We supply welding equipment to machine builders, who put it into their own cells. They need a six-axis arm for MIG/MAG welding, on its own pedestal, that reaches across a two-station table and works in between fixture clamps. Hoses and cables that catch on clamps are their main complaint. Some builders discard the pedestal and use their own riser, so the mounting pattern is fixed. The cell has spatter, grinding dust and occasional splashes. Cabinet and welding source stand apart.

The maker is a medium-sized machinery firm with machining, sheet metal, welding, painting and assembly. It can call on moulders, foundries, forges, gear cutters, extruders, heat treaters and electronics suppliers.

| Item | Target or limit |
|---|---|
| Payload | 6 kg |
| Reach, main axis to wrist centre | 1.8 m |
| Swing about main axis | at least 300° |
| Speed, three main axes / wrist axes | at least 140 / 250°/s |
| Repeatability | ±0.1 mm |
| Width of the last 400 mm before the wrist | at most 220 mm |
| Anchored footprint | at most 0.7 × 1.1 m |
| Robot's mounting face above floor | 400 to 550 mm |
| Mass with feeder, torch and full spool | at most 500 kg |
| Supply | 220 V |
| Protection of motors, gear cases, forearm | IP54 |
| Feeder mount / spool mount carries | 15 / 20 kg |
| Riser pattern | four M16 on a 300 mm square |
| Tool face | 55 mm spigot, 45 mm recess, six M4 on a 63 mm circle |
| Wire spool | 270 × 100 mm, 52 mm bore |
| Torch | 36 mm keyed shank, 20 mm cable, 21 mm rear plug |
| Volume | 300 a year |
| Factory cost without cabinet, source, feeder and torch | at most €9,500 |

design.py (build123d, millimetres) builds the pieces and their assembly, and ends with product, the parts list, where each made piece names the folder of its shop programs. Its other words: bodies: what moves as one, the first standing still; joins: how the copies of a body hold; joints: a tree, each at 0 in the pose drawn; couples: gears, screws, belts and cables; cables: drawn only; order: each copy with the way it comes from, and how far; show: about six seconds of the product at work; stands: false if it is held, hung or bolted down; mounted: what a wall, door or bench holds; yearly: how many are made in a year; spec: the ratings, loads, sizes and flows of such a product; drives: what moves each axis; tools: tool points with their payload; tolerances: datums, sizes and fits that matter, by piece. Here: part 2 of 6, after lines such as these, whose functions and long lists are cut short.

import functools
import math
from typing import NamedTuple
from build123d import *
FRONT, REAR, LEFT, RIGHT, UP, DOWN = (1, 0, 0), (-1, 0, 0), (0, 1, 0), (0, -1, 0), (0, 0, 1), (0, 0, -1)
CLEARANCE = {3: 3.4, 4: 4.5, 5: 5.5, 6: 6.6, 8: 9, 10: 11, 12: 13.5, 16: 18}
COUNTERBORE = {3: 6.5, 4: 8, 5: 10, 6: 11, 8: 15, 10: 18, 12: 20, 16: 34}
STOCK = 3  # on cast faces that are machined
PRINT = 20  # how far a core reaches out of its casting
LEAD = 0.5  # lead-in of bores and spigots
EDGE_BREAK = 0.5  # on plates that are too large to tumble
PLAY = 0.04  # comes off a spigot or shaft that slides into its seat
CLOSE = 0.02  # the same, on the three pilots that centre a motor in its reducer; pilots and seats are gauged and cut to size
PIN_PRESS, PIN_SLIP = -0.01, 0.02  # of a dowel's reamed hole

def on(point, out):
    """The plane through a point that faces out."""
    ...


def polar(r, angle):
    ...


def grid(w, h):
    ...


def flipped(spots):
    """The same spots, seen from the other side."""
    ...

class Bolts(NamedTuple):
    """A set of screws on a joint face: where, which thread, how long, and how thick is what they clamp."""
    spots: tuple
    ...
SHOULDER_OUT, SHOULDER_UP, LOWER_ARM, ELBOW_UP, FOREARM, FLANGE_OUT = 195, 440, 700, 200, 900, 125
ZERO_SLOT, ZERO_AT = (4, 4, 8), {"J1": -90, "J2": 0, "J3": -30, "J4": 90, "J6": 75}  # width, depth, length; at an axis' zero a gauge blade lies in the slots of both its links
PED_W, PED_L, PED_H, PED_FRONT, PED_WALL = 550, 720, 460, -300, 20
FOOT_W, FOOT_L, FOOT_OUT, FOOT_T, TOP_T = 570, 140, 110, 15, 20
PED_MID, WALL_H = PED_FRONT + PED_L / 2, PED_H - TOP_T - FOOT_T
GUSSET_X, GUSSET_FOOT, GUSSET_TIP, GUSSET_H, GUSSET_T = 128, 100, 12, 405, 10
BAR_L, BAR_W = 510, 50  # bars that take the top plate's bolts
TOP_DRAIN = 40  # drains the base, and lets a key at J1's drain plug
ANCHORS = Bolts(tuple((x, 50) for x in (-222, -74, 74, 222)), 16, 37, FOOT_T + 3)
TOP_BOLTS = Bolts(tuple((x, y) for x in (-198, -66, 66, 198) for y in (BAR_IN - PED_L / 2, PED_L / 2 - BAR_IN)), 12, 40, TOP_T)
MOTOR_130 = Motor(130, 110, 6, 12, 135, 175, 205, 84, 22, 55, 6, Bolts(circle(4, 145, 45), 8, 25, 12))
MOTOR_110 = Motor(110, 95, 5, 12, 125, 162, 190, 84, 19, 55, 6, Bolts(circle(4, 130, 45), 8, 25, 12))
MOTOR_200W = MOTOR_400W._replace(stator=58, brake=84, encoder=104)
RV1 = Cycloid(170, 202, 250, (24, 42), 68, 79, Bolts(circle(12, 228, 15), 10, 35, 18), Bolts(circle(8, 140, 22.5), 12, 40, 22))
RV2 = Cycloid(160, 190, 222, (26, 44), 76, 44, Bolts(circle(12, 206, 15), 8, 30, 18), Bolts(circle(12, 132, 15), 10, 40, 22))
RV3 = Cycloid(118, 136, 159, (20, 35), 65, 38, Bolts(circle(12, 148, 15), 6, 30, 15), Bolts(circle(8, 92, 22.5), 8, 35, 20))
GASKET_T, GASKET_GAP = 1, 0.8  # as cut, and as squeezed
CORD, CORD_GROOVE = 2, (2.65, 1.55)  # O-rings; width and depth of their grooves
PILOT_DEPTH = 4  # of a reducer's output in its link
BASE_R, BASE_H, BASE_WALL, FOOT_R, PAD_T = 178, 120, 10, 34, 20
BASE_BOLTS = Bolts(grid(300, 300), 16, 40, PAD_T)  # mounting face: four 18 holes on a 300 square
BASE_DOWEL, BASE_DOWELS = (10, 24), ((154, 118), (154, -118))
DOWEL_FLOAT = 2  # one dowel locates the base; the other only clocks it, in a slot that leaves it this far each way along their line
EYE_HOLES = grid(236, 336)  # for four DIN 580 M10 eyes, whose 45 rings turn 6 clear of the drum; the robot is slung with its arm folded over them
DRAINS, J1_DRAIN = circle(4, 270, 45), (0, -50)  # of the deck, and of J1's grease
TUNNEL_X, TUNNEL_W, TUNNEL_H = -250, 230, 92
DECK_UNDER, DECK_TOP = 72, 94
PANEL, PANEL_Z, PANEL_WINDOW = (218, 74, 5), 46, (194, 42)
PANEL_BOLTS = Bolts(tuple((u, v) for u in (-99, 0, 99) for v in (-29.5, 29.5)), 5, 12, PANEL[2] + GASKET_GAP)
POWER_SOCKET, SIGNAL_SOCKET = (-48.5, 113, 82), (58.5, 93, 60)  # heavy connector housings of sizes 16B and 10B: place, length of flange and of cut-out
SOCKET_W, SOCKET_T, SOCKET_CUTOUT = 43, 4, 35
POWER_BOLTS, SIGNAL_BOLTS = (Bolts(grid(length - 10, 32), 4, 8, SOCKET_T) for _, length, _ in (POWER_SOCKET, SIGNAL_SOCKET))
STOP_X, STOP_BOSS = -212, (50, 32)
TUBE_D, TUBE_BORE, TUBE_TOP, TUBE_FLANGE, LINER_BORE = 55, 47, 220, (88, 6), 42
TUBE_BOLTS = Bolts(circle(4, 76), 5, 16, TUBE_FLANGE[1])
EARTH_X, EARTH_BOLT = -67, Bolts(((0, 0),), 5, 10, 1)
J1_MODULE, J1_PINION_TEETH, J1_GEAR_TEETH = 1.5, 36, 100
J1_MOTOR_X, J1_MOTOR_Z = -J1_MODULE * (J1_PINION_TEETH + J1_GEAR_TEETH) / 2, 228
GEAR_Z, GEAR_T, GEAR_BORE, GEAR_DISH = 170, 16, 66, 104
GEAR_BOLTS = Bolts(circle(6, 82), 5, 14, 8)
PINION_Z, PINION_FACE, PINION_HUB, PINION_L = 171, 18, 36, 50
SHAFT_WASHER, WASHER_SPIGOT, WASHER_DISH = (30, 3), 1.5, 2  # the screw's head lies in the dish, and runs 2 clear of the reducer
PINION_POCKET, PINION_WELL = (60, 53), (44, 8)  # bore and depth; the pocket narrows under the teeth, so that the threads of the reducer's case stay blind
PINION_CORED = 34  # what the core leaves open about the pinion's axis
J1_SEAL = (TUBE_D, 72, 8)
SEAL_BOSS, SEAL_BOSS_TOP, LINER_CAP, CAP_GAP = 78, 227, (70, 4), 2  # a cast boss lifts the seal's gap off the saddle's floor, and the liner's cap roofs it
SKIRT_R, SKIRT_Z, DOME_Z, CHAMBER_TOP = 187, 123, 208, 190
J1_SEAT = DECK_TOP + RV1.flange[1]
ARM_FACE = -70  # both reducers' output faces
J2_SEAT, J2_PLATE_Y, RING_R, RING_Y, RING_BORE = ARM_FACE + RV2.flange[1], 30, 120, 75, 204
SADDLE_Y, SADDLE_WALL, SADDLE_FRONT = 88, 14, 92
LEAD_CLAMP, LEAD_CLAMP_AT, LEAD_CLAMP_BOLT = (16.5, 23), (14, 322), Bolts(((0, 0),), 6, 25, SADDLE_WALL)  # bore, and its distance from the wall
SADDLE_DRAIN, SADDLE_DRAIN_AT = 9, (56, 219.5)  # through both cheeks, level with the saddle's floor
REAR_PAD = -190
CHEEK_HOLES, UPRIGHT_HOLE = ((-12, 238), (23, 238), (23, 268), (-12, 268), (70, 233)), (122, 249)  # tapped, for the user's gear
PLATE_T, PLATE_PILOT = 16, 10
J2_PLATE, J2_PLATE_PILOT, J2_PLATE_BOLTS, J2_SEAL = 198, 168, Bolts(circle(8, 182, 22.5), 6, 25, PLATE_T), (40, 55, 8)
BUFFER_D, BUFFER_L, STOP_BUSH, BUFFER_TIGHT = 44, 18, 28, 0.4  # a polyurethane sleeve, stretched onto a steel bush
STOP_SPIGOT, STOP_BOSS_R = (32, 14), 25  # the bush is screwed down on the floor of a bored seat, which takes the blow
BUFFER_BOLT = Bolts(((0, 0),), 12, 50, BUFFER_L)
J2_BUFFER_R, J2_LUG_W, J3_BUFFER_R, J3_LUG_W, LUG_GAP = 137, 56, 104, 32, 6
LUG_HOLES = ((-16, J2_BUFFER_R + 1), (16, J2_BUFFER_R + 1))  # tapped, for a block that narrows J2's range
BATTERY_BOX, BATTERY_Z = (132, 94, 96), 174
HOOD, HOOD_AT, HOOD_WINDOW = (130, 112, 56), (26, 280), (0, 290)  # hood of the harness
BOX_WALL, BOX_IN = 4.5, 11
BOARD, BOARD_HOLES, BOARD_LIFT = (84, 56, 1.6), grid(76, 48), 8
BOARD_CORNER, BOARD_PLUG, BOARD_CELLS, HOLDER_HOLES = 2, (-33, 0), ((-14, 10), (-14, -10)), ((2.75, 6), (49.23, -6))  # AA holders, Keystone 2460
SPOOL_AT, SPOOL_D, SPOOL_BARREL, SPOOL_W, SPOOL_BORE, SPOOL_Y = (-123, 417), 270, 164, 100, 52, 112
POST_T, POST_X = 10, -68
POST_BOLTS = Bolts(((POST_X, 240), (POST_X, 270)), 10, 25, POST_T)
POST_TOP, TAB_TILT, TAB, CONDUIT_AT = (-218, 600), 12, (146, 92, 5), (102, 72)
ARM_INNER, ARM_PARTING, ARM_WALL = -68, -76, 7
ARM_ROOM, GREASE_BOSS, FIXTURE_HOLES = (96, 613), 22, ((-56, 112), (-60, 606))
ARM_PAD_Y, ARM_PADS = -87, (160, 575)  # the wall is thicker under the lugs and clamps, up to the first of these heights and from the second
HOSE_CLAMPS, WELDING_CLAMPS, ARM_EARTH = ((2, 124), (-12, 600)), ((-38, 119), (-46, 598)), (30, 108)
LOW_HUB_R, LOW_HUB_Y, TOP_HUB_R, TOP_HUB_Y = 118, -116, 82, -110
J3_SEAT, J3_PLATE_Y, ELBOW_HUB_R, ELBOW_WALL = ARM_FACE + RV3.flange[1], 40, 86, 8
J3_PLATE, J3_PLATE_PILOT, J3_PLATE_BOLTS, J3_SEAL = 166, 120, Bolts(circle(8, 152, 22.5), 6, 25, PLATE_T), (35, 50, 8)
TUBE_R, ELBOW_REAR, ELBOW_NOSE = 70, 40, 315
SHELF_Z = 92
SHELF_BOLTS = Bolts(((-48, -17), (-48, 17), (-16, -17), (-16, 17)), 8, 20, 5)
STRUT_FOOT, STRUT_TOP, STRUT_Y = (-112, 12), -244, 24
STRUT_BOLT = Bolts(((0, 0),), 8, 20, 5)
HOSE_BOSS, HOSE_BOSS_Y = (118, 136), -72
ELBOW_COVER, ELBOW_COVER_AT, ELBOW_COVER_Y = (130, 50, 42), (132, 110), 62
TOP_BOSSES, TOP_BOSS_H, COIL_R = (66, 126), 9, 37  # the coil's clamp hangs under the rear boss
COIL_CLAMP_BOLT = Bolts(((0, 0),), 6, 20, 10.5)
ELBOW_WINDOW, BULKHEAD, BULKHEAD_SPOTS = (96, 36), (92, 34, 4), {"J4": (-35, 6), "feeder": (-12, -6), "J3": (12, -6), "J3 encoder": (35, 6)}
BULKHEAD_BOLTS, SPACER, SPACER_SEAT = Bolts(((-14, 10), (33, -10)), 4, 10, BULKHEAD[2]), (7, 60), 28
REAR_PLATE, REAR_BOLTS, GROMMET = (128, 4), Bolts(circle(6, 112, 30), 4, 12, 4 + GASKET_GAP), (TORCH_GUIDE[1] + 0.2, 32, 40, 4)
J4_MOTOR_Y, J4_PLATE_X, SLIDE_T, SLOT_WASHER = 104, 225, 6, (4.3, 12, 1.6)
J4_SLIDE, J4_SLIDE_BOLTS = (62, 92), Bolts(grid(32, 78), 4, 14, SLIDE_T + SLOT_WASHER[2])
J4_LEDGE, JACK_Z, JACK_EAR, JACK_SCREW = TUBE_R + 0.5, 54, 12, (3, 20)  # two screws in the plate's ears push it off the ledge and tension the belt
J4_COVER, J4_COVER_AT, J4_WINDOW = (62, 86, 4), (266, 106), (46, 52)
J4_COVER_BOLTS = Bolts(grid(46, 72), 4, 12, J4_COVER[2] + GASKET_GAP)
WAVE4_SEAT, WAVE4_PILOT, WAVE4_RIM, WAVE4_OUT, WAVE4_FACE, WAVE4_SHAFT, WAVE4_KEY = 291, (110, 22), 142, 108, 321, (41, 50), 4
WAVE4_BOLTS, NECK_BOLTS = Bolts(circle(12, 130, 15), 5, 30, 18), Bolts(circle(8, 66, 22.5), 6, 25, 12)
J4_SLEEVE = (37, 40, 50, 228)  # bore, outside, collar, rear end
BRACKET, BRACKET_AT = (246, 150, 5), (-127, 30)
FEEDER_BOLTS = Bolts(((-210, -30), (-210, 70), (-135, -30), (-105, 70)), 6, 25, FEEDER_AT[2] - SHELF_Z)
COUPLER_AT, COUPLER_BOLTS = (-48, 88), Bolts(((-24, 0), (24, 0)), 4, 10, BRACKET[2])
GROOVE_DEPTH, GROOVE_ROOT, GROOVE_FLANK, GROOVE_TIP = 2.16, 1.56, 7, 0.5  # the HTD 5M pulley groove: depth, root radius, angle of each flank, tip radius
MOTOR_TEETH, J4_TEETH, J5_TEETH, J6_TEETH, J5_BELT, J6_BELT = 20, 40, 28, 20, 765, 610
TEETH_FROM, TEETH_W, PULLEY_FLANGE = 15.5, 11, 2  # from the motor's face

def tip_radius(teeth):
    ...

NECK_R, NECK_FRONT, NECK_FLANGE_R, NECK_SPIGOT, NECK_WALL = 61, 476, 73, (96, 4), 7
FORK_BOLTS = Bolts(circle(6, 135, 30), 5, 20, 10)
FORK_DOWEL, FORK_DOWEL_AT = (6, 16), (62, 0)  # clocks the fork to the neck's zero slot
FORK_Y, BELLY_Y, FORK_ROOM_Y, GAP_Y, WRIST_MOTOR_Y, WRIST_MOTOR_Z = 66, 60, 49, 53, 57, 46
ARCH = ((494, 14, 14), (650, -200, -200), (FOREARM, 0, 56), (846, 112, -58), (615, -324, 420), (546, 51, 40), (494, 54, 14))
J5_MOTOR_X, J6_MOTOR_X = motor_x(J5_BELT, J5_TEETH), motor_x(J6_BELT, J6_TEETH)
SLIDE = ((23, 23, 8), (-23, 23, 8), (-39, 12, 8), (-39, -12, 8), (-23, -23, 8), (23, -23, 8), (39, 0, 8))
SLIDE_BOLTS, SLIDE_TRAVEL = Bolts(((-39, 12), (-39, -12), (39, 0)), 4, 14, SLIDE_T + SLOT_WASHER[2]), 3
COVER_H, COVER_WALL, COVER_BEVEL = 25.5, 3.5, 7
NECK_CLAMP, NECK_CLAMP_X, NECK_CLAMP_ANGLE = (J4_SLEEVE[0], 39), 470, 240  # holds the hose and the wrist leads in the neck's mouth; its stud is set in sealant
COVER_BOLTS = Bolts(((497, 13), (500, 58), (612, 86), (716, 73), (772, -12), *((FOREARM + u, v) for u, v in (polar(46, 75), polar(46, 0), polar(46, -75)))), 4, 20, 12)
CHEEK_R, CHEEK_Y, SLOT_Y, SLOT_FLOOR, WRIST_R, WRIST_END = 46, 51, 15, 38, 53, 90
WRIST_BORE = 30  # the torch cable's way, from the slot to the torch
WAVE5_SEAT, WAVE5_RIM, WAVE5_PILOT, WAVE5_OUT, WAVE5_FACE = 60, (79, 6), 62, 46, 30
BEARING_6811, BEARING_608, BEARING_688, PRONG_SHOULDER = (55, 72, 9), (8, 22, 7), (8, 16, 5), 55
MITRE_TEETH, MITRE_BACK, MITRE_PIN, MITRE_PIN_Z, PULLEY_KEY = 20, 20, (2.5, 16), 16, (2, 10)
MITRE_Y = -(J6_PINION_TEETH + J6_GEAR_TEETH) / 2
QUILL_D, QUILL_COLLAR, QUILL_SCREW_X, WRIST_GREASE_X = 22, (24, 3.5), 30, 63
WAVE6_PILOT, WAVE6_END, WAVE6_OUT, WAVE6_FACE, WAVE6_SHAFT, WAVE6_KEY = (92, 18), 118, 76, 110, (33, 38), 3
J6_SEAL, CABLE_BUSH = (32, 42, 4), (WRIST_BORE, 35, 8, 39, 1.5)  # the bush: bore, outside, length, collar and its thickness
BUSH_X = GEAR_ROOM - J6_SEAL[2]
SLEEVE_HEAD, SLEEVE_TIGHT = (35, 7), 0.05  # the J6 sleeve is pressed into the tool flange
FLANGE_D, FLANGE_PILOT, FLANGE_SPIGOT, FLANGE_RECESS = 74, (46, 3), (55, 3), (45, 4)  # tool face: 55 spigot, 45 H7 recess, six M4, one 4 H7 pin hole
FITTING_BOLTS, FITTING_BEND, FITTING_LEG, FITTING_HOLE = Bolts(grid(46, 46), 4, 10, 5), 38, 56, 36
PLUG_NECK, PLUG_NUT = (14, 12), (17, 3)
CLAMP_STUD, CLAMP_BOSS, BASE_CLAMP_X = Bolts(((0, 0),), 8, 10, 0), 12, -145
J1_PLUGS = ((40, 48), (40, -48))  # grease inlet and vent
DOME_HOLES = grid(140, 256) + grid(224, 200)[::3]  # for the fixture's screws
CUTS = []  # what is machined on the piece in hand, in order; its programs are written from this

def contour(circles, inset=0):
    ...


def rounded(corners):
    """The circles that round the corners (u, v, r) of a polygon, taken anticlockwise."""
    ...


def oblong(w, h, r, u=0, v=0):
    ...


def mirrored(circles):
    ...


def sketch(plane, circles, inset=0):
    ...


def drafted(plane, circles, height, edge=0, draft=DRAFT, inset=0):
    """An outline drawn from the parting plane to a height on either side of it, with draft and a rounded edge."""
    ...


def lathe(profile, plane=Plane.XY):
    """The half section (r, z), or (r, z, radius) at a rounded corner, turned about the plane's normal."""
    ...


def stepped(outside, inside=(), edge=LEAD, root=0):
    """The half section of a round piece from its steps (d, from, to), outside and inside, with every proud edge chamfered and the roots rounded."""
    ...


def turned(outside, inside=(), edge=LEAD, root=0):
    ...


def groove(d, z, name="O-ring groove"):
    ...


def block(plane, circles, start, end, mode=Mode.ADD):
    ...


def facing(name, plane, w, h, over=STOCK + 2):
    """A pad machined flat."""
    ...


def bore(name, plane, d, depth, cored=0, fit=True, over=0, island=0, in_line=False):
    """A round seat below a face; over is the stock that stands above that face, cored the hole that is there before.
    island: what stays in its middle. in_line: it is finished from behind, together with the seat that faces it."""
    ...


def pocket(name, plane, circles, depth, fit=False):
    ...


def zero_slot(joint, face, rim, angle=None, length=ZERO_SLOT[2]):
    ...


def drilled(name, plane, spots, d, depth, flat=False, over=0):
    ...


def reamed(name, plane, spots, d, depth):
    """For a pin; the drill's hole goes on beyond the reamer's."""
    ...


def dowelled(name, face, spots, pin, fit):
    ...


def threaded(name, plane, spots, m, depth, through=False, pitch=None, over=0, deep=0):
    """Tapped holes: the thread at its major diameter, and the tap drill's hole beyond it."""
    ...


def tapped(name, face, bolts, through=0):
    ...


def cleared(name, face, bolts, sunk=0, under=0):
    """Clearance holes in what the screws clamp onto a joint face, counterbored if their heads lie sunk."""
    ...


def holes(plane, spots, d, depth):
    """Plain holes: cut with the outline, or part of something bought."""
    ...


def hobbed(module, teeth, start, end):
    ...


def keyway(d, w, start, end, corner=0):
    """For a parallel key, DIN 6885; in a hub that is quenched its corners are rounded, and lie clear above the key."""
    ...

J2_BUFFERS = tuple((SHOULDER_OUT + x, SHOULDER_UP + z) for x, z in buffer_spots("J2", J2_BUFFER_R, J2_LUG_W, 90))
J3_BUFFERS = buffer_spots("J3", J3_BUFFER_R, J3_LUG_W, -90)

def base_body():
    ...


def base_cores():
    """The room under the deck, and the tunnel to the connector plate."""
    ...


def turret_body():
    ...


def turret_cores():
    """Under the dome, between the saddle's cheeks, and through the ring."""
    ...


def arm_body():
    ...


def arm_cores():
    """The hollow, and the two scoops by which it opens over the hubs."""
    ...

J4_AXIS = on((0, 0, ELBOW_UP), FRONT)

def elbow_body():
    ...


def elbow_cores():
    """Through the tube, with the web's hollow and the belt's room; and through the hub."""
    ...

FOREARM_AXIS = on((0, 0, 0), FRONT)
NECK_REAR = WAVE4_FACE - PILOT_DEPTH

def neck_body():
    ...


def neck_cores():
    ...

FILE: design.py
@functools.cache
def belt_cover_casting():
    """The right cover's body and core, from its joint face outward."""
    face = on((0, 2, 0), RIGHT)
    skin = lambda wall: [sketch(face.offset(z), ARCH, inset + wall) for z, inset in ((0, 2.2), (COVER_H + 2 - COVER_BEVEL - wall / 2, 3.2), (COVER_H + 2 - wall, 3.2 + COVER_BEVEL - wall / 2))]
    with BuildPart() as body:
        loft(skin(0), ruled=True)
    with BuildPart() as room:
        loft([sketch(face.offset(-PRINT), ARCH, 3.2 + COVER_WALL), *skin(COVER_WALL)], ruled=True)
        add([drafted(face.offset(COVER_H + 2), ((u, v, 6.8),), -COVER_H - 2) for u, v in COVER_BOLTS.spots], mode=Mode.SUBTRACT)
    return body.part, room.part


def box_bolts(size, length):
    return Bolts(grid(size[0] - 2 * BOX_IN, size[1] - 2 * BOX_IN), 5, length, length - 10)


BATTERY_BOLTS, HOOD_BOLTS, ELBOW_COVER_BOLTS = box_bolts(BATTERY_BOX, 60), box_bolts(HOOD, 60), box_bolts(ELBOW_COVER, 45)


@functools.cache
def box_casting(size, bosses=()):
    """Body and core of a cover that is open below, with a screw pillar in each corner, and bosses under its roof."""
    w, h, depth = size
    face, pillar = Plane.XY.offset(-2), 6.5
    a, b, u, v = w / 2 - BOX_WALL, h / 2 - BOX_WALL, w / 2 - BOX_IN - pillar, h / 2 - BOX_IN - pillar
    half = [(a, v, 5.5), (u, v, pillar), (u, b, 5.5), (-u, b, 5.5), (-u, v, pillar), (-a, v, 5.5)]
    outline = rounded(half + [(-x, -y, r) for x, y, r in half])
    with BuildPart() as room:
        add([drafted(face, outline, depth + 2 - BOX_WALL, 2.5, 1.5), drafted(face, outline, -PRINT, 0, 3)])
        for boss in bosses:
            add(drafted(Plane.XY.offset(depth), ((*boss, 6),), SPACER_SEAT - 1.5 - depth, 1, 3), mode=Mode.SUBTRACT)
    return drafted(face, oblong(w, h, 12), depth + 2, 4, 1.5), room.part

# ================================================================ joint faces, each in its link's frame; they face the screws' heads
PED_TOP = on((0, PED_MID, PED_H - TOP_T), UP)
PANEL_FACE, STOP_FACE = on((TUNNEL_X, 0, PANEL_Z), REAR), on((STOP_X, 0, TUNNEL_H), UP)
BASE_CLAMP_FACE, ARM_PAD_FACE = on((BASE_CLAMP_X, 0, DECK_UNDER + 4), DOWN), on((0, ARM_PAD_Y, 0), RIGHT)
J1_OUT_FACE, J1_CASE_FACE, TUBE_FACE = on((0, 0, DECK_TOP), DOWN), on((0, 0, J1_SEAT), DOWN), on((0, 0, DECK_UNDER), DOWN)
J1_MOTOR_FACE, GEAR_FACE = on((J1_MOTOR_X, 0, J1_MOTOR_Z), UP), on((0, 0, GEAR_Z), UP)
J2_CASE_FACE, J2_PLATE_FACE = on((SHOULDER_OUT, J2_SEAT, SHOULDER_UP), RIGHT), on((SHOULDER_OUT, J2_PLATE_Y, SHOULDER_UP), LEFT)
HOOD_FACE, POST_FACE, BATTERY_FACE = on((HOOD_AT[0], -SADDLE_Y, HOOD_AT[1]), RIGHT), on((0, SADDLE_Y, 0), LEFT), on((REAR_PAD, 0, BATTERY_Z), REAR)
LEAD_CLAMP_FACE = on((LEAD_CLAMP_AT[0], SADDLE_Y - SADDLE_WALL, LEAD_CLAMP_AT[1]), LEFT)
HOOD_OUTLET = (HOOD_WINDOW[0] - HOOD_AT[0], HOOD_WINDOW[1] - HOOD_AT[1])
LOW_HUB_FACE, TOP_HUB_FACE = on((0, ARM_FACE, 0), RIGHT), on((0, ARM_FACE, LOWER_ARM), RIGHT)
J3_CASE_FACE, J3_PLATE_FACE = on((0, J3_SEAT, 0), RIGHT), on((0, J3_PLATE_Y, 0), LEFT)
SHELF_FACE, STRUT_FACE = on((0, 0, SHELF_Z), UP), on((STRUT_FOOT[0], STRUT_Y, STRUT_FOOT[1]), LEFT)
HOSE_FACE, ELBOW_COVER_FACE = on((HOSE_BOSS[0], HOSE_BOSS_Y, HOSE_BOSS[1]), RIGHT), on((ELBOW_COVER_AT[0], ELBOW_COVER_Y, ELBOW_COVER_AT[1]), LEFT)
REAR_FACE, J4_SLIDE_FACE, WAVE4_FACE_ON = on((ELBOW_REAR, 0, ELBOW_UP), REAR), on((J4_PLATE_X, J4_MOTOR_Y, ELBOW_UP), REAR), J4_AXIS.offset(WAVE4_SEAT)
COIL_CLAMP_FACE = on((TOP_BOSSES[0], 0, ELBOW_UP + math.sqrt((TUBE_R - ELBOW_WALL) ** 2 - (CLAMP_BOSS / 2) ** 2)), UP)
NECK_CLAMP_FACE = Plane((*polar(NECK_CLAMP[1], NECK_CLAMP_ANGLE), NECK_CLAMP_X), polar(1, NECK_CLAMP_ANGLE + 90), polar(1, NECK_CLAMP_ANGLE))
J4_COVER_FACE = on((*J4_COVER_AT, ELBOW_UP), FRONT)
FORK_FACE, FORK_LEFT, FORK_RIGHT = on((NECK_FRONT, 0, 0), REAR), on((0, FORK_Y, 0), LEFT), on((0, -FORK_Y, 0), RIGHT)
J5_SLIDE_FACE, J6_SLIDE_FACE = on((J5_MOTOR_X, WRIST_MOTOR_Y, WRIST_MOTOR_Z), LEFT), on((J6_MOTOR_X, -WRIST_MOTOR_Y, WRIST_MOTOR_Z), RIGHT)
WAVE5_FACE_ON = on((FOREARM, WAVE5_SEAT, 0), LEFT)
CHEEK_FACE, TRUNNION_FACE, WAVE6_FACE_ON = on((0, WAVE5_FACE, 0), RIGHT), on((0, -CHEEK_Y, 0), RIGHT), FOREARM_AXIS.offset(WRIST_END)
LEFT_COVER_BOLTS, LEFT_POST_BOLTS = COVER_BOLTS._replace(spots=flipped(COVER_BOLTS.spots)), POST_BOLTS._replace(spots=flipped(POST_BOLTS.spots))
CENTRE = ((0, 0),)
BATTERY_GLAND, HOOD_GLAND = on((-BATTERY_BOX[0] / 2 + 1.3, 0, 50), REAR), on((-HOOD[0] / 2 + 0.8, 0, 28), REAR)
ELBOW_GLANDS = (on((ELBOW_COVER[0] / 2 - 0.6, 0, 21), FRONT), on((0.6 - ELBOW_COVER[0] / 2, 0, 21), REAR), on((6, ELBOW_COVER[1] / 2 - 0.6, 28), LEFT), on((-33.5, 0.6 - ELBOW_COVER[1] / 2, 28), RIGHT))
J2_GREASE, J3_GREASE = Plane(Pos(SHOULDER_OUT, 14, SHOULDER_UP) * Rot(0, 50, 0)).offset(RING_R - 1), on((0, 14, 1 - ELBOW_HUB_R), DOWN)
WRIST_GREASE = on((WRIST_GREASE_X, 0, WRIST_R - 1), UP), on((WRIST_GREASE_X, 0, 1 - WRIST_R), DOWN)  # vent and drain
MITRE_GREASE = on((2 - CHEEK_R, MITRE_Y, 0), REAR)  # inlet: fresh grease passes the mitre gears, then the spur gears


def moved(plane, u, v):
    return plane.shift_origin(plane.from_local_coords((u, v, 0)))


def grease_port(plane, spots, deep):
    threaded("grease port M8 x 1", plane, spots, 8, 11, pitch=1, over=1.5, deep=deep)


# ================================================================ pedestal
def plate(circles, t):
    block(Plane.XY, circles, 0, t)


def edges_broken(piece, t):
    """Chamfers a plate's cut edges on both its sides."""
    for plane in (on((0, 0, t), UP), on((0, 0, 0), DOWN)):
        side = piece.faces().sort_by(Axis(plane.origin, plane.z_dir))[-1]
        CUTS.append({"cut": "edge_break", "name": "break the edges", "plane": plane, "side": side})
        chamfer(side.edges(), EDGE_BREAK)


def make_foot_plate():
    """y counts outward from its wall."""
    with BuildPart() as foot:
        plate(oblong(FOOT_W, FOOT_L, 8, 0, FOOT_OUT - FOOT_L / 2), FOOT_T)
        holes(Plane.XY.offset(FOOT_T), ANCHORS.spots, CLEARANCE[ANCHORS.m], FOOT_T)
        edges_broken(foot, FOOT_T)
    return foot.part


def make_end_wall():
    # too wide for the vise, and without a hole to screw it down by: its edges are dressed by hand and drawn square
    with BuildPart() as wall:
        with BuildSketch():
            Rectangle(PED_W, WALL_H, align=(Align.CENTER, Align.MIN))
        extrude(amount=PED_WALL)
    return wall.part


def make_gusset():
    with BuildPart() as gusset:
        with BuildSketch():
            Polygon((12, 0), (GUSSET_FOOT, 0), (GUSSET_FOOT, 14), (GUSSET_TIP, GUSSET_H), (0, GUSSET_H), (0, 12), align=None)
        extrude(amount=GUSSET_T)
        edges_broken(gusset, GUSSET_T)
    return gusset.part


def make_top_bar():
    with BuildPart() as bar:
        with BuildSketch():
            Rectangle(BAR_L, BAR_W)
        extrude(amount=TOP_T)
        edges_broken(bar, TOP_T)
        threaded("top plate's bolts", Plane.XY.offset(TOP_T), tuple((x, 0) for x, y in TOP_BOLTS.spots if y > 0), TOP_BOLTS.m, TOP_T, True)
    return bar.part


def make_top_plate():
    under_base = Plane((0, -PED_MID, TOP_T), RIGHT, UP)
    with BuildPart() as top:
        plate(oblong(PED_W, PED_L, 3), TOP_T)
        holes(under_base, (J1_DRAIN,), TOP_DRAIN, TOP_T)
        edges_broken(top, TOP_T)
        drilled("top plate's bolts", Plane.XY.offset(TOP_T), TOP_BOLTS.spots, CLEARANCE[TOP_BOLTS.m], TOP_T + 0.5)
        tapped("robot's base", under_base, BASE_BOLTS, TOP_T)
        reamed("base's dowels", under_base, BASE_DOWELS, BASE_DOWEL[0] + PIN_PRESS, TOP_T + 1)
    return top.part


# ================================================================ base and J1
def stop_seats(face, spots, through=0):
    d, length = STOP_SPIGOT
    for u, v in spots:
        bore("stop bush's seat", moved(face, u, v), d, length)
    threaded("stop's screw", face.offset(-length), spots, BUFFER_BOLT.m, (through or BUFFER_BOLT.depth) - length, bool(through))


def make_base():
    floor, boss = on((0, 0, 0), DOWN), DECK_TOP + PILOT_DEPTH
    (pin, length), (locating, clocking) = BASE_DOWEL, BASE_DOWELS
    with BuildPart() as base:
        add(base_body())
        add(base_cores(), mode=Mode.SUBTRACT)
        drilled("drain holes", on((0, 0, DECK_TOP), UP), DRAINS, 7, DECK_TOP - DECK_UNDER)
        facing("mounting face", moved(floor, -35, 0), 446, 376)
        bore("seat of the tube and the screws", TUBE_FACE.offset(STOCK), RV1.output, STOCK, fit=False)
        bore("guide tube's seat", TUBE_FACE, TUBE_D, DECK_TOP - DECK_UNDER + 0.5)
        drilled("mounting holes", floor, BASE_BOLTS.spots, CLEARANCE[BASE_BOLTS.m], PAD_T + STOCK + 0.5)
        dowelled("locating dowel", floor, (locating,), BASE_DOWEL, PIN_SLIP)
        pocket("clocking dowel's slot", moved(floor, *clocking), tuple((0, way * DOWEL_FLOAT, (pin + PIN_SLIP) / 2) for way in (-1, 1)), length / 2 + 1, fit=True)
        threaded("lifting eyes", floor, EYE_HOLES, 10, PAD_T + STOCK, True)
        cleared("reducer's carrier", J1_OUT_FACE, RV1.output_bolts, under=PILOT_DEPTH + STOCK)
        tapped("guide tube", TUBE_FACE, TUBE_BOLTS)
        tapped("earth screw", moved(TUBE_FACE, EARTH_X, 0), EARTH_BOLT)
        tapped("harness clamp", BASE_CLAMP_FACE, CLAMP_STUD, DECK_TOP - DECK_UNDER - 8)
        grease_port(TUBE_FACE, flipped((J1_DRAIN,)), DECK_TOP - DECK_UNDER + 1)
        bore("top of the boss", on((0, 0, boss + STOCK), UP), RV1.output + 24, STOCK, fit=False)
        bore("carrier's pilot", on((0, 0, boss), UP), RV1.output, PILOT_DEPTH)
        drilled("seats of the mounting bolts and the eyes", on((0, 0, PAD_T + STOCK), UP), BASE_BOLTS.spots + EYE_HOLES, 27, STOCK, flat=True)
        facing("stop's pad", STOP_FACE, 58, 70)
        stop_seats(STOP_FACE, CENTRE, STOP_BOSS[1])
        zero_slot("J1", on((0, 0, BASE_H), UP), BASE_R - 3)
        facing("connector face", PANEL_FACE, TUNNEL_W + 6, 100)
        pocket("connector window", PANEL_FACE, oblong(*PANEL_WINDOW, 8), 20)
        tapped("connector plate", PANEL_FACE, PANEL_BOLTS)
    return base.part


def make_connector_plate():
    top = Plane.XY.offset(PANEL[2])
    with BuildPart() as panel:
        plate(oblong(*PANEL[:2], 4), PANEL[2])
        holes(top, PANEL_BOLTS.spots, CLEARANCE[PANEL_BOLTS.m], PANEL[2])
        for (y, _, cutout), bolts in ((POWER_SOCKET, POWER_BOLTS), (SIGNAL_SOCKET, SIGNAL_BOLTS)):
            block(Plane.XY, oblong(cutout, SOCKET_CUTOUT, 3, y), 0, PANEL[2], Mode.SUBTRACT)
            tapped("socket housing", moved(top, y, 0), bolts, PANEL[2])
    return panel.part


def make_connector_gasket():
    return gasket(oblong(*PANEL[:2], 8), 0.2, 6, PANEL_BOLTS)


TUBE_RING = (DECK_TOP - DECK_UNDER) / 2


def make_guide_tube():
    """The lip seal's track is induction-hardened and ground."""
    flange, t = TUBE_FLANGE
    with BuildPart() as tube:
        turned([(flange, -t, 0), (TUBE_D - PLAY, 0, TUBE_TOP - DECK_UNDER)], [(TUBE_BORE, -t, TUBE_TOP - DECK_UNDER)], 1)
        groove(TUBE_D - PLAY, TUBE_RING)
        cleared("flange screws", on((0, 0, 0), DOWN), TUBE_BOLTS)
    return tube.part


def make_tube_liner():
    """Keeps the twisting leads off the steel; its shoulder lies on the tube's top, and its cap sheds dirt clear of the seal."""
    length, (cap, t), under = TUBE_TOP - DECK_UNDER + TUBE_FLANGE[1] + 1, LINER_CAP, SEAL_BOSS_TOP + CAP_GAP - TUBE_TOP
    with BuildPart() as liner:
        turned([(TUBE_BORE + 0.1, -length, 0), (TUBE_D - 1, 0, under), (cap, under, under + t)], [(LINER_BORE, -length, under + t)], 1.3)
    return liner.part


def make_centre_gear():
    with BuildPart() as gear:
        turned([(J1_MODULE * (J1_GEAR_TEETH + 2), 0, GEAR_T)], [(GEAR_BORE, 0, GEAR_BOLTS.grip), (GEAR_DISH, GEAR_BOLTS.grip, GEAR_T)], root=1)
        cleared("screws", Plane.XY, GEAR_BOLTS)
        hobbed(J1_MODULE, J1_GEAR_TEETH, 0, GEAR_T)
    return gear.part


def make_j1_pinion():
    hub = PINION_L - PINION_FACE
    with BuildPart() as pinion:
        turned([(PINION_HUB, 0, hub), (J1_MODULE * (J1_PINION_TEETH + 2), hub, PINION_L)], [(MOTOR_130.shaft, 0, PINION_L)], root=1)
        keyway(MOTOR_130.shaft, MOTOR_130.key, 0, PINION_L, corner=0.5)
        hobbed(J1_MODULE, J1_PINION_TEETH, hub, PINION_L)
    return pinion.part


def make_shaft_washer():
    """Its spigot centres it in the pinion, and stays 0.5 off the shaft's end."""
    d, t = SHAFT_WASHER
    with BuildPart() as washer:
        turned([(MOTOR_130.shaft - 0.2, -WASHER_SPIGOT, 0), (d, 0, t)], [(CLEARANCE[6], -WASHER_SPIGOT, t - WASHER_DISH), (COUNTERBORE[6], t - WASHER_DISH, t)], 0.3)
    return washer.part


# ================================================================ turret and J2
def make_turret():
    roof, case_top = on((0, 0, CHAMBER_TOP), DOWN), DECK_TOP + RV1.length + 1
    pilot_floor = J1_MOTOR_FACE.offset(-MOTOR_130.spigot - 1)
    with BuildPart() as turret:
        add(turret_body())
        add(turret_cores(), mode=Mode.SUBTRACT)
        bore("J1 flange face", J1_CASE_FACE.offset(STOCK), RV1.rim + 12, STOCK, RV1.pilot - 8, False)
        bore("J1 reducer's seat", J1_CASE_FACE, RV1.pilot, case_top - J1_SEAT, 158)
        bore("gear chamber's roof", roof.offset(STOCK), 128, STOCK, fit=False)
        bore("gear chamber", on((0, 0, case_top), DOWN), 166, CHAMBER_TOP - case_top, 158, False)
        bore("seal's seat", roof, J1_SEAL[1], J1_SEAL[2])
        bore("way of the guide tube", roof.offset(-J1_SEAL[2]), TUBE_D + 5, J1_MOTOR_Z + 5 - CHAMBER_TOP - J1_SEAL[2], fit=False)
        tapped("J1 reducer", J1_CASE_FACE, RV1.case_bolts)
        zero_slot("J1", on((0, 0, SKIRT_Z - 1), DOWN), SKIRT_R, -ZERO_AT["J1"])
        facing("J1 motor's pad", moved(J1_MOTOR_FACE, -10, 0), 176, 142, 6.4)
        bore("recess of the J1 motor's O-ring", J1_MOTOR_FACE, MOTOR_130.pilot + 2 * CORD_GROOVE[0], CORD_GROOVE[1], PINION_CORED, False)
        bore("J1 motor's pilot", J1_MOTOR_FACE.offset(-CORD_GROOVE[1]), MOTOR_130.pilot, MOTOR_130.spigot + 1 - CORD_GROOVE[1], PINION_CORED)
        bore("pinion's pocket", pilot_floor, *PINION_POCKET, PINION_CORED, False)
        bore("well of the pinion's screw", pilot_floor.offset(-PINION_POCKET[1]), *PINION_WELL, fit=False)
        tapped("J1 motor", J1_MOTOR_FACE, MOTOR_130.bolts)
        bore("J2 flange face", J2_CASE_FACE.offset(STOCK), 2 * RING_R + 2, STOCK, RV2.pilot - 10, False)
        bore("J2 reducer's seat", J2_CASE_FACE, RV2.pilot, RV2.length - RV2.flange[1] + 1, J2_PLATE_PILOT - 8)
        tapped("J2 reducer", J2_CASE_FACE, RV2.case_bolts)
        for x, z in J2_BUFFERS:
            bore("buffer's seat", on((x, J2_SEAT - STOCK, z), RIGHT), 60, STOCK, fit=False)
        stop_seats(on((0, J2_SEAT, 0), RIGHT), J2_BUFFERS)
        zero_slot("J2", J2_CASE_FACE, RING_R - 1)
        facing("hood's face", on((0, -SADDLE_Y, 286), RIGHT), 212, 136)
        bore("harness window", on((HOOD_WINDOW[0], -SADDLE_Y, HOOD_WINDOW[1]), RIGHT), 50, SADDLE_WALL + 3, fit=False)
        tapped("hood", HOOD_FACE, HOOD_BOLTS, SADDLE_WALL + 1)
        bore("motor plate's face", J2_PLATE_FACE.offset(STOCK), RING_BORE - 2, STOCK, J2_PLATE_PILOT - 8, False)
        bore("motor plate's pilot", J2_PLATE_FACE, J2_PLATE_PILOT, 24, J2_PLATE_PILOT - 8, in_line=True)
        tapped("motor plate", J2_PLATE_FACE, J2_PLATE_BOLTS)
        facing("spool post's face", on((0, SADDLE_Y, 284), LEFT), 212, 140)
        tapped("spool post", POST_FACE, LEFT_POST_BOLTS, SADDLE_WALL + 1)
        cleared("lead clamp's screw", LEAD_CLAMP_FACE, LEAD_CLAMP_BOLT)
        threaded("user's gear, on the cheek", POST_FACE, flipped(CHEEK_HOLES), 6, 8)
        threaded("user's gear, on the upright", on((0, J2_SEAT + 2, 0), RIGHT), (UPRIGHT_HOLE,), 8, 12, True)
        facing("battery box's face", BATTERY_FACE, 142, 124, 7)
        tapped("battery box", BATTERY_FACE, BATTERY_BOLTS)
        threaded("board's pillars", BATTERY_FACE, BOARD_HOLES, 3, 7)
        grease_port(on((0, 0, DOME_Z + 6), UP), J1_PLUGS, 26)
        grease_port(J2_GREASE, CENTRE, 38)
        for side in (LEFT, RIGHT):
            drilled("saddle's drain", on((SADDLE_DRAIN_AT[0], side[1] * SADDLE_Y, SADDLE_DRAIN_AT[1]), side), CENTRE, SADDLE_DRAIN, SADDLE_WALL + 6, over=STOCK)
        drilled("holes for the fixture's screws", on((0, 0, DOME_Z), UP), DOME_HOLES, 7, DOME_Z - CHAMBER_TOP + 4)
    return turret.part


def make_stop_bush():
    spigot, deep = STOP_SPIGOT
    with BuildPart() as bush:
        turned([(spigot - PLAY, -deep, 0), (STOP_BUSH, 0, BUFFER_L)], [(CLEARANCE[BUFFER_BOLT.m], -deep, BUFFER_L)], root=0.6)
    return bush.part

def motor_plate(d, pilot, bolts, seal, motor):
    floor = PLATE_T - motor.spigot - 0.5
    with BuildPart() as piece:
        turned([(pilot - CLOSE, -PLATE_PILOT, 0), (d, 0, PLATE_T)], [(seal[0] + 6, -PLATE_PILOT, floor - seal[2]), (seal[1], floor - seal[2], floor), (motor.pilot, floor, PLATE_T)])
        groove(pilot - CLOSE, -PLATE_PILOT / 2)
        cleared("plate's screws", Plane.XY, bolts)
        tapped("motor", Plane.XY.offset(PLATE_T), motor.bolts, PLATE_T * (math.hypot(*motor.bolts.spots[0]) > pilot / 2))
    return piece.part


def make_j2_motor_plate():
    return motor_plate(J2_PLATE, J2_PLATE_PILOT, J2_PLATE_BOLTS, J2_SEAL, MOTOR_130)


def make_j3_motor_plate():
    return motor_plate(J3_PLATE, J3_PLATE_PILOT, J3_PLATE_BOLTS, J3_SEAL, MOTOR_110)


def box_cover(size, bolts, glands, bosses=()):
    """Machines a cover's joint face, its screw holes and its glands' threads."""
    body, room = box_casting(size, bosses)
    add(body.cut(room))
    facing("joint face", on((0, 0, 0), DOWN), size[0] + 4, size[1] + 4)
    drilled("screws", on((0, 0, 0), DOWN), bolts.spots, CLEARANCE[bolts.m], bolts.grip)
    drilled("screws, counterbores", Plane.XY.offset(size[2]), bolts.spots, COUNTERBORE[bolts.m], size[2] + GASKET_GAP - bolts.grip, flat=True)
    for place in glands:
        threaded("gland M16 x 1.5", place, CENTRE, 16, BOX_IN + 10 if size[1] < 60 and place.z_dir.X else BOX_WALL + 1, True, 1.5, 1)


def make_battery_box():
    with BuildPart() as box:
        box_cover(BATTERY_BOX, BATTERY_BOLTS, [BATTERY_GLAND])
    return box.part


def make_harness_hood():
    outlet = on((*HOOD_OUTLET, HOOD[2]), UP)
    with BuildPart() as hood:
        box_cover(HOOD, HOOD_BOLTS, [HOOD_GLAND])
        bore("harness outlet", outlet, FITTING_HOLE, BOX_WALL + 0.5, fit=False)
        tapped("conduit elbow", outlet, FITTING_BOLTS, BOX_WALL)
    return hood.part


def make_elbow_cover():
    seat, spots = on((0, 0, SPACER_SEAT), DOWN), flipped(BULKHEAD_BOLTS.spots)
    with BuildPart() as cover:
        box_cover(ELBOW_COVER, ELBOW_COVER_BOLTS, ELBOW_GLANDS, BULKHEAD_BOLTS.spots)
        drilled("spacers' seats", seat.offset(2), spots, 13, 2, flat=True)
        threaded("spacers", seat, spots, BULKHEAD_BOLTS.m, 8)
    return cover.part


def make_bulkhead():
    w, h, t = BULKHEAD
    with BuildPart() as bulkhead:
        plate(oblong(w, h, 7), t)
        holes(Plane.XY.offset(t), BULKHEAD_SPOTS.values(), PLUG_NECK[0] + 0.3, t)
        holes(Plane.XY.offset(t), BULKHEAD_BOLTS.spots, CLEARANCE[BULKHEAD_BOLTS.m], t)
    return bulkhead.part


def gasket(circles, inset, land, bolts):
    """A rubber frame with an eye at each screw."""
    with BuildPart() as piece:
        with BuildSketch():
            add(Face(contour(circles, inset), [contour(circles, inset + land)]))
            with Locations(*bolts.spots):
                Circle(7)
            add(Face(contour(circles, inset)), mode=Mode.INTERSECT)
            with Locations(*bolts.spots):
                Circle(CLEARANCE[bolts.m] / 2, mode=Mode.SUBTRACT)
        extrude(amount=GASKET_T, dir=UP)
    return piece.part


def make_battery_box_gasket():
    return gasket(oblong(*BATTERY_BOX[:2], 12), 0.2, 6, BATTERY_BOLTS)


def make_hood_gasket():
    return gasket(oblong(*HOOD[:2], 12), 0.2, 6, HOOD_BOLTS)


def make_elbow_cover_gasket():
    return gasket(oblong(*ELBOW_COVER[:2], 12), 0.2, 6, ELBOW_COVER_BOLTS)


def make_battery_board():
    with BuildPart() as board:
        plate(oblong(*BOARD[:2], BOARD_CORNER), BOARD[2])
        holes(Plane.XY.offset(BOARD[2]), BOARD_HOLES, 3.2, BOARD[2])
        for cell in BOARD_CELLS:
            holes(moved(Plane.XY.offset(BOARD[2]), *cell), HOLDER_HOLES, 2.64, BOARD[2])
    return board.part


def make_spool_post():
    x, z = POST_TOP
    run, rise = polar(76, TAB_TILT)
    corners = [(POST_X + 23, 218, 20), (POST_X + 23, 310, 80), (-94, 440, 100), (x, z, 1), (x - run, z - rise, 1), (-158, 405, 100), (POST_X - 23, 296, 60), (POST_X - 23, 218, 20)]
    with BuildPart() as post:
        plate(rounded(corners), POST_T)
        holes(Plane.XY.offset(POST_T), POST_BOLTS.spots, CLEARANCE[POST_BOLTS.m], POST_T)
        holes(Plane.XY.offset(POST_T), (SPOOL_AT,), CLEARANCE[12], POST_T)
        edges_broken(post, POST_T)
    return post.part


def make_conduit_tab():
    with BuildPart() as tab:
        plate(rounded([(0, -8, 3), (TAB[0], -8, 10), (TAB[0], TAB[1], 10), (70, TAB[1], 10), (0, 24, 10)]), TAB[2])
        holes(Plane.XY.offset(TAB[2]), (CONDUIT_AT,), CLEARANCE[12], TAB[2])
    return tab.part


# ================================================================ lower arm
def make_lower_arm():
    with BuildPart() as arm:
        add(arm_body())
        add(arm_cores(), mode=Mode.SUBTRACT)
        drilled("holes for the fixture's screws", on((0, ARM_INNER, 0), LEFT), flipped(FIXTURE_HOLES), 7, ARM_INNER - ARM_PAD_Y + 1)
        tapped("welding lead's clamps", ARM_PAD_FACE, CLAMP_STUD._replace(spots=WELDING_CLAMPS), ARM_INNER - ARM_PAD_Y)
        tapped("harness clamps", ARM_PAD_FACE, CLAMP_STUD._replace(spots=HOSE_CLAMPS))
        tapped("earth screw", moved(ARM_PAD_FACE, *ARM_EARTH), EARTH_BOLT)
        threaded("range block, on the lug", on((0, J2_SEAT - LUG_GAP, 0), LEFT), flipped(LUG_HOLES), 6, 10)
        for name, face, hub, rv in (("J2", LOW_HUB_FACE, LOW_HUB_R, RV2), ("J3", TOP_HUB_FACE, TOP_HUB_R, RV3)):
            inner, seat = on(face.origin, LEFT), face.offset(rv.output_bolts.grip)
            bore(f"{name} hub's face", inner.offset(PILOT_DEPTH + STOCK), 2 * hub + 2, STOCK, fit=False, island=GREASE_BOSS)
            bore(f"{name} output's pilot", inner.offset(PILOT_DEPTH), rv.output, PILOT_DEPTH, island=GREASE_BOSS)
            bore(f"seat of the {name} screws", seat.offset(STOCK), rv.output - 6, STOCK, fit=False, island=GREASE_BOSS)
            cleared(f"{name} output", face, rv.output_bolts)
            zero_slot(name, inner.offset(PILOT_DEPTH), hub - 1, -ZERO_AT[name])
            threaded(f"{name} grease port M8 x 1", seat.offset(STOCK), CENTRE, 8, 11, pitch=1, deep=rv.output_bolts.grip + PILOT_DEPTH + 2 * STOCK + 1)
    return arm.part


# ================================================================ elbow, J3 and J4
def make_elbow_housing():
    lobe, boss_top = J4_MOTOR_Y + 38, ELBOW_UP + TUBE_R + TOP_BOSS_H
    with BuildPart() as elbow:
        add(elbow_body())
        add(elbow_cores(), mode=Mode.SUBTRACT)
        bore("J3 flange face", J3_CASE_FACE.offset(14), 2 * ELBOW_HUB_R + 2, 14, RV3.pilot - 10, False)
        bore("J3 reducer's seat", J3_CASE_FACE, RV3.pilot, RV3.length - RV3.flange[1] + 1, J3_PLATE_PILOT - 10)
        tapped("J3 reducer", J3_CASE_FACE, RV3.case_bolts)
        for x, z in J3_BUFFERS:
            bore("buffer's seat", on((x, J3_SEAT - STOCK, z), RIGHT), 58, STOCK, fit=False, over=1)
        stop_seats(on((0, J3_SEAT, 0), RIGHT), J3_BUFFERS)
        zero_slot("J3", J3_CASE_FACE, ELBOW_HUB_R - 1)
        facing("harness boss", HOSE_FACE, 72, 70)
        bore("harness inlet", HOSE_FACE, FITTING_HOLE, 30, fit=False)
        tapped("conduit elbow", HOSE_FACE, FITTING_BOLTS)
        bore("motor plate's face", J3_PLATE_FACE.offset(9), 2 * ELBOW_HUB_R + 2, 9, J3_PLATE_PILOT - 12, False)
        bore("motor plate's pilot", J3_PLATE_FACE, J3_PLATE_PILOT, 45, J3_PLATE_PILOT - 12, in_line=True)
        tapped("motor plate", J3_PLATE_FACE, J3_PLATE_BOLTS)
        facing("cover's face", ELBOW_COVER_FACE, 140, 58)
        pocket("cable window", ELBOW_COVER_FACE, oblong(*ELBOW_WINDOW, 8), 26)
        tapped("cover", ELBOW_COVER_FACE, ELBOW_COVER_BOLTS)
        bore("strut's seat", STRUT_FACE.offset(STOCK), 50, STOCK, fit=False, over=J3_PLATE_Y - STRUT_Y)
        tapped("strut", STRUT_FACE, STRUT_BOLT)
        pocket("J4 motor plate's face", on((J4_PLATE_X - 11, lobe, ELBOW_UP), LEFT), oblong(22, 150, 10.5), lobe - J4_LEDGE)
        bore("J4 flange face", WAVE4_FACE_ON.offset(6), 2 * TUBE_R + 2, 6, WAVE4_PILOT[0] - 8, False)
        bore("J4 reducer's seat", WAVE4_FACE_ON, WAVE4_PILOT[0], WAVE4_PILOT[1] + 1, 80)
        tapped("J4 reducer", WAVE4_FACE_ON, WAVE4_BOLTS)
        zero_slot("J4", WAVE4_FACE_ON, TUBE_R)
        pocket("J4 belt cover's face", J4_COVER_FACE.offset(12), oblong(80, 120, 10.5, 7), 12)
        pocket("J4 belt's window", J4_COVER_FACE, oblong(*J4_WINDOW, 12), 10)
        tapped("J4 belt cover", J4_COVER_FACE, J4_COVER_BOLTS)
        bore("rear face", REAR_FACE.offset(6), 2 * TUBE_R + 2, 6, 86, False)
        tapped("rear plate", REAR_FACE, REAR_BOLTS)
        drilled("way of the J4 pulley", J4_SLIDE_FACE, CENTRE, 46, 8, flat=True)
        tapped("J4 motor plate", J4_SLIDE_FACE, J4_SLIDE_BOLTS)
        facing("feeder shelf", moved(SHELF_FACE, -35, 0), 66, 70)
        tapped("feeder bracket", SHELF_FACE, SHELF_BOLTS)
        cleared("coil's clamp", COIL_CLAMP_FACE, COIL_CLAMP_BOLT, boss_top - COIL_CLAMP_FACE.origin.Z - COIL_CLAMP_BOLT.grip + 1)
        threaded("boss for the user's gear", on((TOP_BOSSES[1], 0, boss_top), UP), CENTRE, 6, 9)
        grease_port(J3_GREASE, CENTRE, 28)
    return elbow.part


def make_rear_plate():
    d, t = REAR_PLATE
    with BuildPart() as piece:
        plate(((0, 0, d / 2),), t)
        holes(Plane.XY.offset(t), CENTRE, GROMMET[1], t)
        holes(Plane.XY.offset(t), REAR_BOLTS.spots, CLEARANCE[REAR_BOLTS.m], t)
    return piece.part


def make_rear_gasket():
    return gasket(((0, 0, REAR_PLATE[0] / 2),), 0.2, 16, REAR_BOLTS)


def make_j4_belt_cover():
    w, h, t = J4_COVER
    with BuildPart() as cover:
        plate(oblong(w, h, 8), t)
        holes(Plane.XY.offset(t), J4_COVER_BOLTS.spots, CLEARANCE[J4_COVER_BOLTS.m], t)
    return cover.part


def make_j4_cover_gasket():
    return gasket(oblong(*J4_COVER[:2], 8), 0.2, 6, J4_COVER_BOLTS)


def slide_plate(circles, bolts):
    """A motor's plate, slotted along x so that the belt can be tensioned."""
    top = Plane.XY.offset(SLIDE_T)
    plate(circles, SLIDE_T)
    for u, v in bolts.spots:
        block(Plane.XY, tuple((u + way * (SLIDE_TRAVEL - 1) / 2, v, SLIDE_T / 2) for way in (-1, 1)), 0, SLIDE_T, Mode.SUBTRACT)
    holes(top, CENTRE, MOTOR_200W.pilot + 0.3, SLIDE_T)
    tapped("motor", top, MOTOR_200W.bolts, SLIDE_T)


def make_j4_motor_plate():
    u, v = (size / 2 for size in J4_SLIDE)
    half = [(u, v, 6), (JACK_EAR - u, v, 3), (JACK_EAR - u, JACK_Z + 5, 2), (-u, JACK_Z + 5, 2)]
    with BuildPart() as piece:
        slide_plate(rounded([*half, *mirrored(half)]), J4_SLIDE_BOLTS)
        threaded("jack screws", on((JACK_EAR - u, 0, SLIDE_T / 2), FRONT), ((-JACK_Z, 0), (JACK_Z, 0)), JACK_SCREW[0], JACK_EAR, True)
    return piece.part


def make_wrist_motor_plate():
    with BuildPart() as piece:
        slide_plate(SLIDE, SLIDE_BOLTS)
    return piece.part


def groove_flank(tip):
    """One side of a groove on +x: where the root meets the flank, the flank the tip radius, and that the rim."""
    along, across = Vector(*polar(1, GROOVE_FLANK)), Vector(*polar(1, GROOVE_FLANK + 90))
    foot = Vector(tip - GROOVE_DEPTH + GROOVE_ROOT, 0) + across * GROOVE_ROOT
    aside = foot.dot(across) + GROOVE_TIP
    centre = across * aside + along * math.sqrt((tip - GROOVE_TIP) ** 2 - aside ** 2)
    return tuple((p.X, p.Y) for p in (foot, centre - across * GROOVE_TIP, centre.normalized() * tip))


def belt_grooves(teeth):
    """HTD 5M grooves: a round root, sloping flanks and rounded tips."""
    tip = tip_radius(teeth)
    foot, shoulder, rim = groove_flank(tip)
    CUTS.append({"cut": "grooves", "teeth": teeth, "tip": tip, "face": TEETH_W})
    with BuildSketch(mode=Mode.PRIVATE) as gap:
        with BuildLine():
            RadiusArc((tip - GROOVE_DEPTH, 0), foot, GROOVE_ROOT)
            Line(foot, shoulder)
            RadiusArc(shoulder, rim, -GROOVE_TIP)
            Polyline(rim, (tip + 1, rim[1]), (tip + 1, 0))
            mirror(about=Plane.XZ)
        make_face()
    extrude([Rot(0, 0, 360 * k / teeth) * gap.face() for k in range(teeth)], TEETH_W, dir=UP, mode=Mode.SUBTRACT)


def set_screw_hole(z, m, hub, shaft):
    threaded("set screw", on((0, hub / 2, z), LEFT), CENTRE, m, (hub - shaft) / 2 + 0.5, True)


MOTOR_HUB, WRIST_HUB, J4_HUB, J6_HUB = (26, -9.5), (20, -6), (62, 22), (45, 17)  # diameter and end of each hub
WRIST_SHAFT, J6_PULLEY_BOSS = BEARING_608[0], (11, -1)


def make_motor_pulley():
    hub, end = MOTOR_HUB
    with BuildPart() as pulley:
        turned([(hub, end, -PULLEY_FLANGE), (36, -PULLEY_FLANGE, 0), (2 * tip_radius(MOTOR_TEETH), 0, TEETH_W)], [(MOTOR_200W.shaft, end, TEETH_W)], 0.3)
        keyway(MOTOR_200W.shaft, MOTOR_200W.key, end, TEETH_W)
        belt_grooves(MOTOR_TEETH)
        set_screw_hole(end + 4, 4, hub, MOTOR_200W.shaft)
    return pulley.part


def make_wrist_pulley():
    (hub, end), top = WRIST_HUB, TEETH_W + PULLEY_FLANGE
    with BuildPart() as pulley:
        turned([(hub, end, 0), (2 * tip_radius(J5_TEETH), 0, TEETH_W), (49, TEETH_W, top)], [(WRIST_SHAFT, end, top)], 0.3)
        keyway(WRIST_SHAFT, PULLEY_KEY[0], end, top)
        belt_grooves(J5_TEETH)
        set_screw_hole(end / 2, 3, hub, WRIST_SHAFT)
    return pulley.part


def make_j6_pulley():
    """Its boss lies on the bearing's inner ring; the set screw goes in through a groove."""
    (boss, end), top, d = J6_PULLEY_BOSS, TEETH_W + PULLEY_FLANGE, 2 * tip_radius(J6_TEETH)
    with BuildPart() as pulley:
        turned([(boss, end, 0), (d, 0, TEETH_W), (36, TEETH_W, top)], [(WRIST_SHAFT, end, top)], 0.3)
        keyway(WRIST_SHAFT, PULLEY_KEY[0], end, top)
        belt_grooves(J6_TEETH)
        set_screw_hole(TEETH_W / 2, 3, d, WRIST_SHAFT)
    return pulley.part


def make_j4_pulley():
    (hub, end), top = J4_HUB, TEETH_W + PULLEY_FLANGE
    with BuildPart() as pulley:
        turned([(2 * tip_radius(J4_TEETH), 0, TEETH_W), (68, TEETH_W, top), (hub, top, end)], [(WAVE4_SHAFT[1], 0, end)], 0.3)
        keyway(WAVE4_SHAFT[1], WAVE4_KEY, 0, end)
        belt_grooves(J4_TEETH)
        set_screw_hole(end - 4.5, 4, hub, WAVE4_SHAFT[1])
    return pulley.part


def make_j4_sleeve():
    """Keeps the cables off the fast hollow shaft; its collar lies on the reducer's output face."""
    hole, d, collar, end = J4_SLEEVE
    with BuildPart() as sleeve:
        turned([(d, end - WAVE4_FACE, 0), (collar, 0, 2)], [(hole, end - WAVE4_FACE, 2)], 0.3)
    return sleeve.part


def make_j6_sleeve():
    """The inner wall of the wrist's grease room; z counts from the reducer's output face."""
    (head, length), end, back = SLEEVE_HEAD, BUSH_X + 0.5 - WAVE6_FACE, -FLANGE_PILOT[1]
    with BuildPart() as sleeve:
        turned([(J6_SEAL[0], end, back), (head + SLEEVE_TIGHT, back, back + length)], [(WRIST_BORE, end, back + length)], 0.3)
    return sleeve.part


def make_cable_bush():
    """The torch cable bends over its rounded mouth; the lip seal shuts its collar in."""
    hole, d, length, collar, t = CABLE_BUSH
    mouth = [(hole / 2 + 2 * (1 - math.sin(a)), 2 * (1 - math.cos(a)) - length) for a in map(math.radians, (90, 60, 30, 0))]
    plain = stepped([(d - 0.1, -length, -t), (collar - 0.2, -t, 0)], [(hole, -length, 0)], 0.3)
    CUTS.append({"cut": "turn", "profile": plain[:-2] + [(round(r, 2), round(z, 2)) for r, z in mouth]})
    with BuildPart() as bush:
        add(lathe(CUTS[-1]["profile"]))
    return bush.part


def make_feeder_bracket():
    top = Plane.XY.offset(BRACKET[2])
    with BuildPart() as bracket:
        plate(oblong(*BRACKET[:2], 8, *BRACKET_AT), BRACKET[2])
        for bolts, at in ((SHELF_BOLTS, (0, 0)), (FEEDER_BOLTS, (0, 0)), (COUPLER_BOLTS, COUPLER_AT)):
            holes(moved(top, *at), bolts.spots, max(CLEARANCE[bolts.m], BRACKET[2]), BRACKET[2])
    return bracket.part


def make_feeder_strut():
    (x, z), top = STRUT_FOOT, SHELF_Z
    with BuildPart() as strut:
        plate(((x, z, 12), (x - 22, z + 38, -14), (STRUT_TOP + 36, top - 2, 2), (STRUT_TOP + 2, top - 2, 2), (x - 42, z + 8, -14)), STRUT_BOLT.grip)
        holes(Plane.XY.offset(STRUT_BOLT.grip), (STRUT_FOOT,), CLEARANCE[STRUT_BOLT.m], STRUT_BOLT.grip)
    return strut.part


def make_insulator():
    t = FEEDER_BOLTS.grip - BRACKET[2]
    with BuildPart() as piece:
        turned([(24, 0, t)], [(CLEARANCE[FEEDER_BOLTS.m], 0, t)])
    return piece.part


# ================================================================ forearm
NECK_FLOOR = WAVE4_FACE + NECK_BOLTS.grip
NECK_REAR_IN = [(WAVE4_OUT / 2 + LEAD, NECK_REAR), (WAVE4_OUT / 2, NECK_REAR + LEAD), (WAVE4_OUT / 2, WAVE4_FACE), (J4_SLEEVE[2] / 2 + 0.1, WAVE4_FACE), (J4_SLEEVE[2] / 2 + 0.1, WAVE4_FACE + 2), (J4_SLEEVE[1] / 2, WAVE4_FACE + 2), (J4_SLEEVE[1] / 2, NECK_FLOOR + 3)]
NECK_FRONT_OUT = [((NECK_SPIGOT[0] - PLAY) / 2 - LEAD, NECK_FRONT + NECK_SPIGOT[1]), ((NECK_SPIGOT[0] - PLAY) / 2, NECK_FRONT + NECK_SPIGOT[1] - LEAD), ((NECK_SPIGOT[0] - PLAY) / 2, NECK_FRONT), (NECK_FLANGE_R + 2, NECK_FRONT)]


def make_neck():
    end = NECK_FRONT + NECK_SPIGOT[1]
    with BuildPart() as neck:
        add(neck_body())
        add(neck_cores(), mode=Mode.SUBTRACT)
        add(lathe([(0, NECK_REAR - 8), (NECK_R + 3, NECK_REAR - 8), (NECK_R + 3, NECK_REAR), *NECK_REAR_IN, (0, NECK_FLOOR + 3)]), mode=Mode.SUBTRACT)
        add(lathe([(0, end), *NECK_FRONT_OUT, (NECK_FLANGE_R + 2, end + 8), (0, end + 8)]), mode=Mode.SUBTRACT)
        drilled("seats of the J4 output's screws", Plane.XY.offset(NECK_FLOOR + 3), NECK_BOLTS.spots, 12, 3, flat=True)
        drilled("J4 output's screws", on((0, 0, WAVE4_FACE), DOWN), NECK_BOLTS.spots, CLEARANCE[NECK_BOLTS.m], NECK_BOLTS.grip + 0.5)
        drilled("fork's screws", Plane.XY.offset(NECK_FRONT), FORK_BOLTS.spots, CLEARANCE[FORK_BOLTS.m], FORK_BOLTS.grip + 0.5)
        drilled("fork's screws, scallops", on((0, 0, NECK_FRONT - FORK_BOLTS.grip - 30), DOWN), FORK_BOLTS.spots, 12, 30, flat=True)
        dowelled("fork's dowel", Plane.XY.offset(NECK_FRONT), (FORK_DOWEL_AT,), FORK_DOWEL, PIN_PRESS)
        threaded("harness clamp", NECK_CLAMP_FACE.offset(NECK_FLANGE_R - NECK_CLAMP[1]), CENTRE, CLAMP_STUD.m, NECK_FLANGE_R - NECK_CLAMP[1], True)
        zero_slot("J4", on((0, 0, NECK_REAR), DOWN), NECK_R, -ZERO_AT["J4"])
    return neck.part
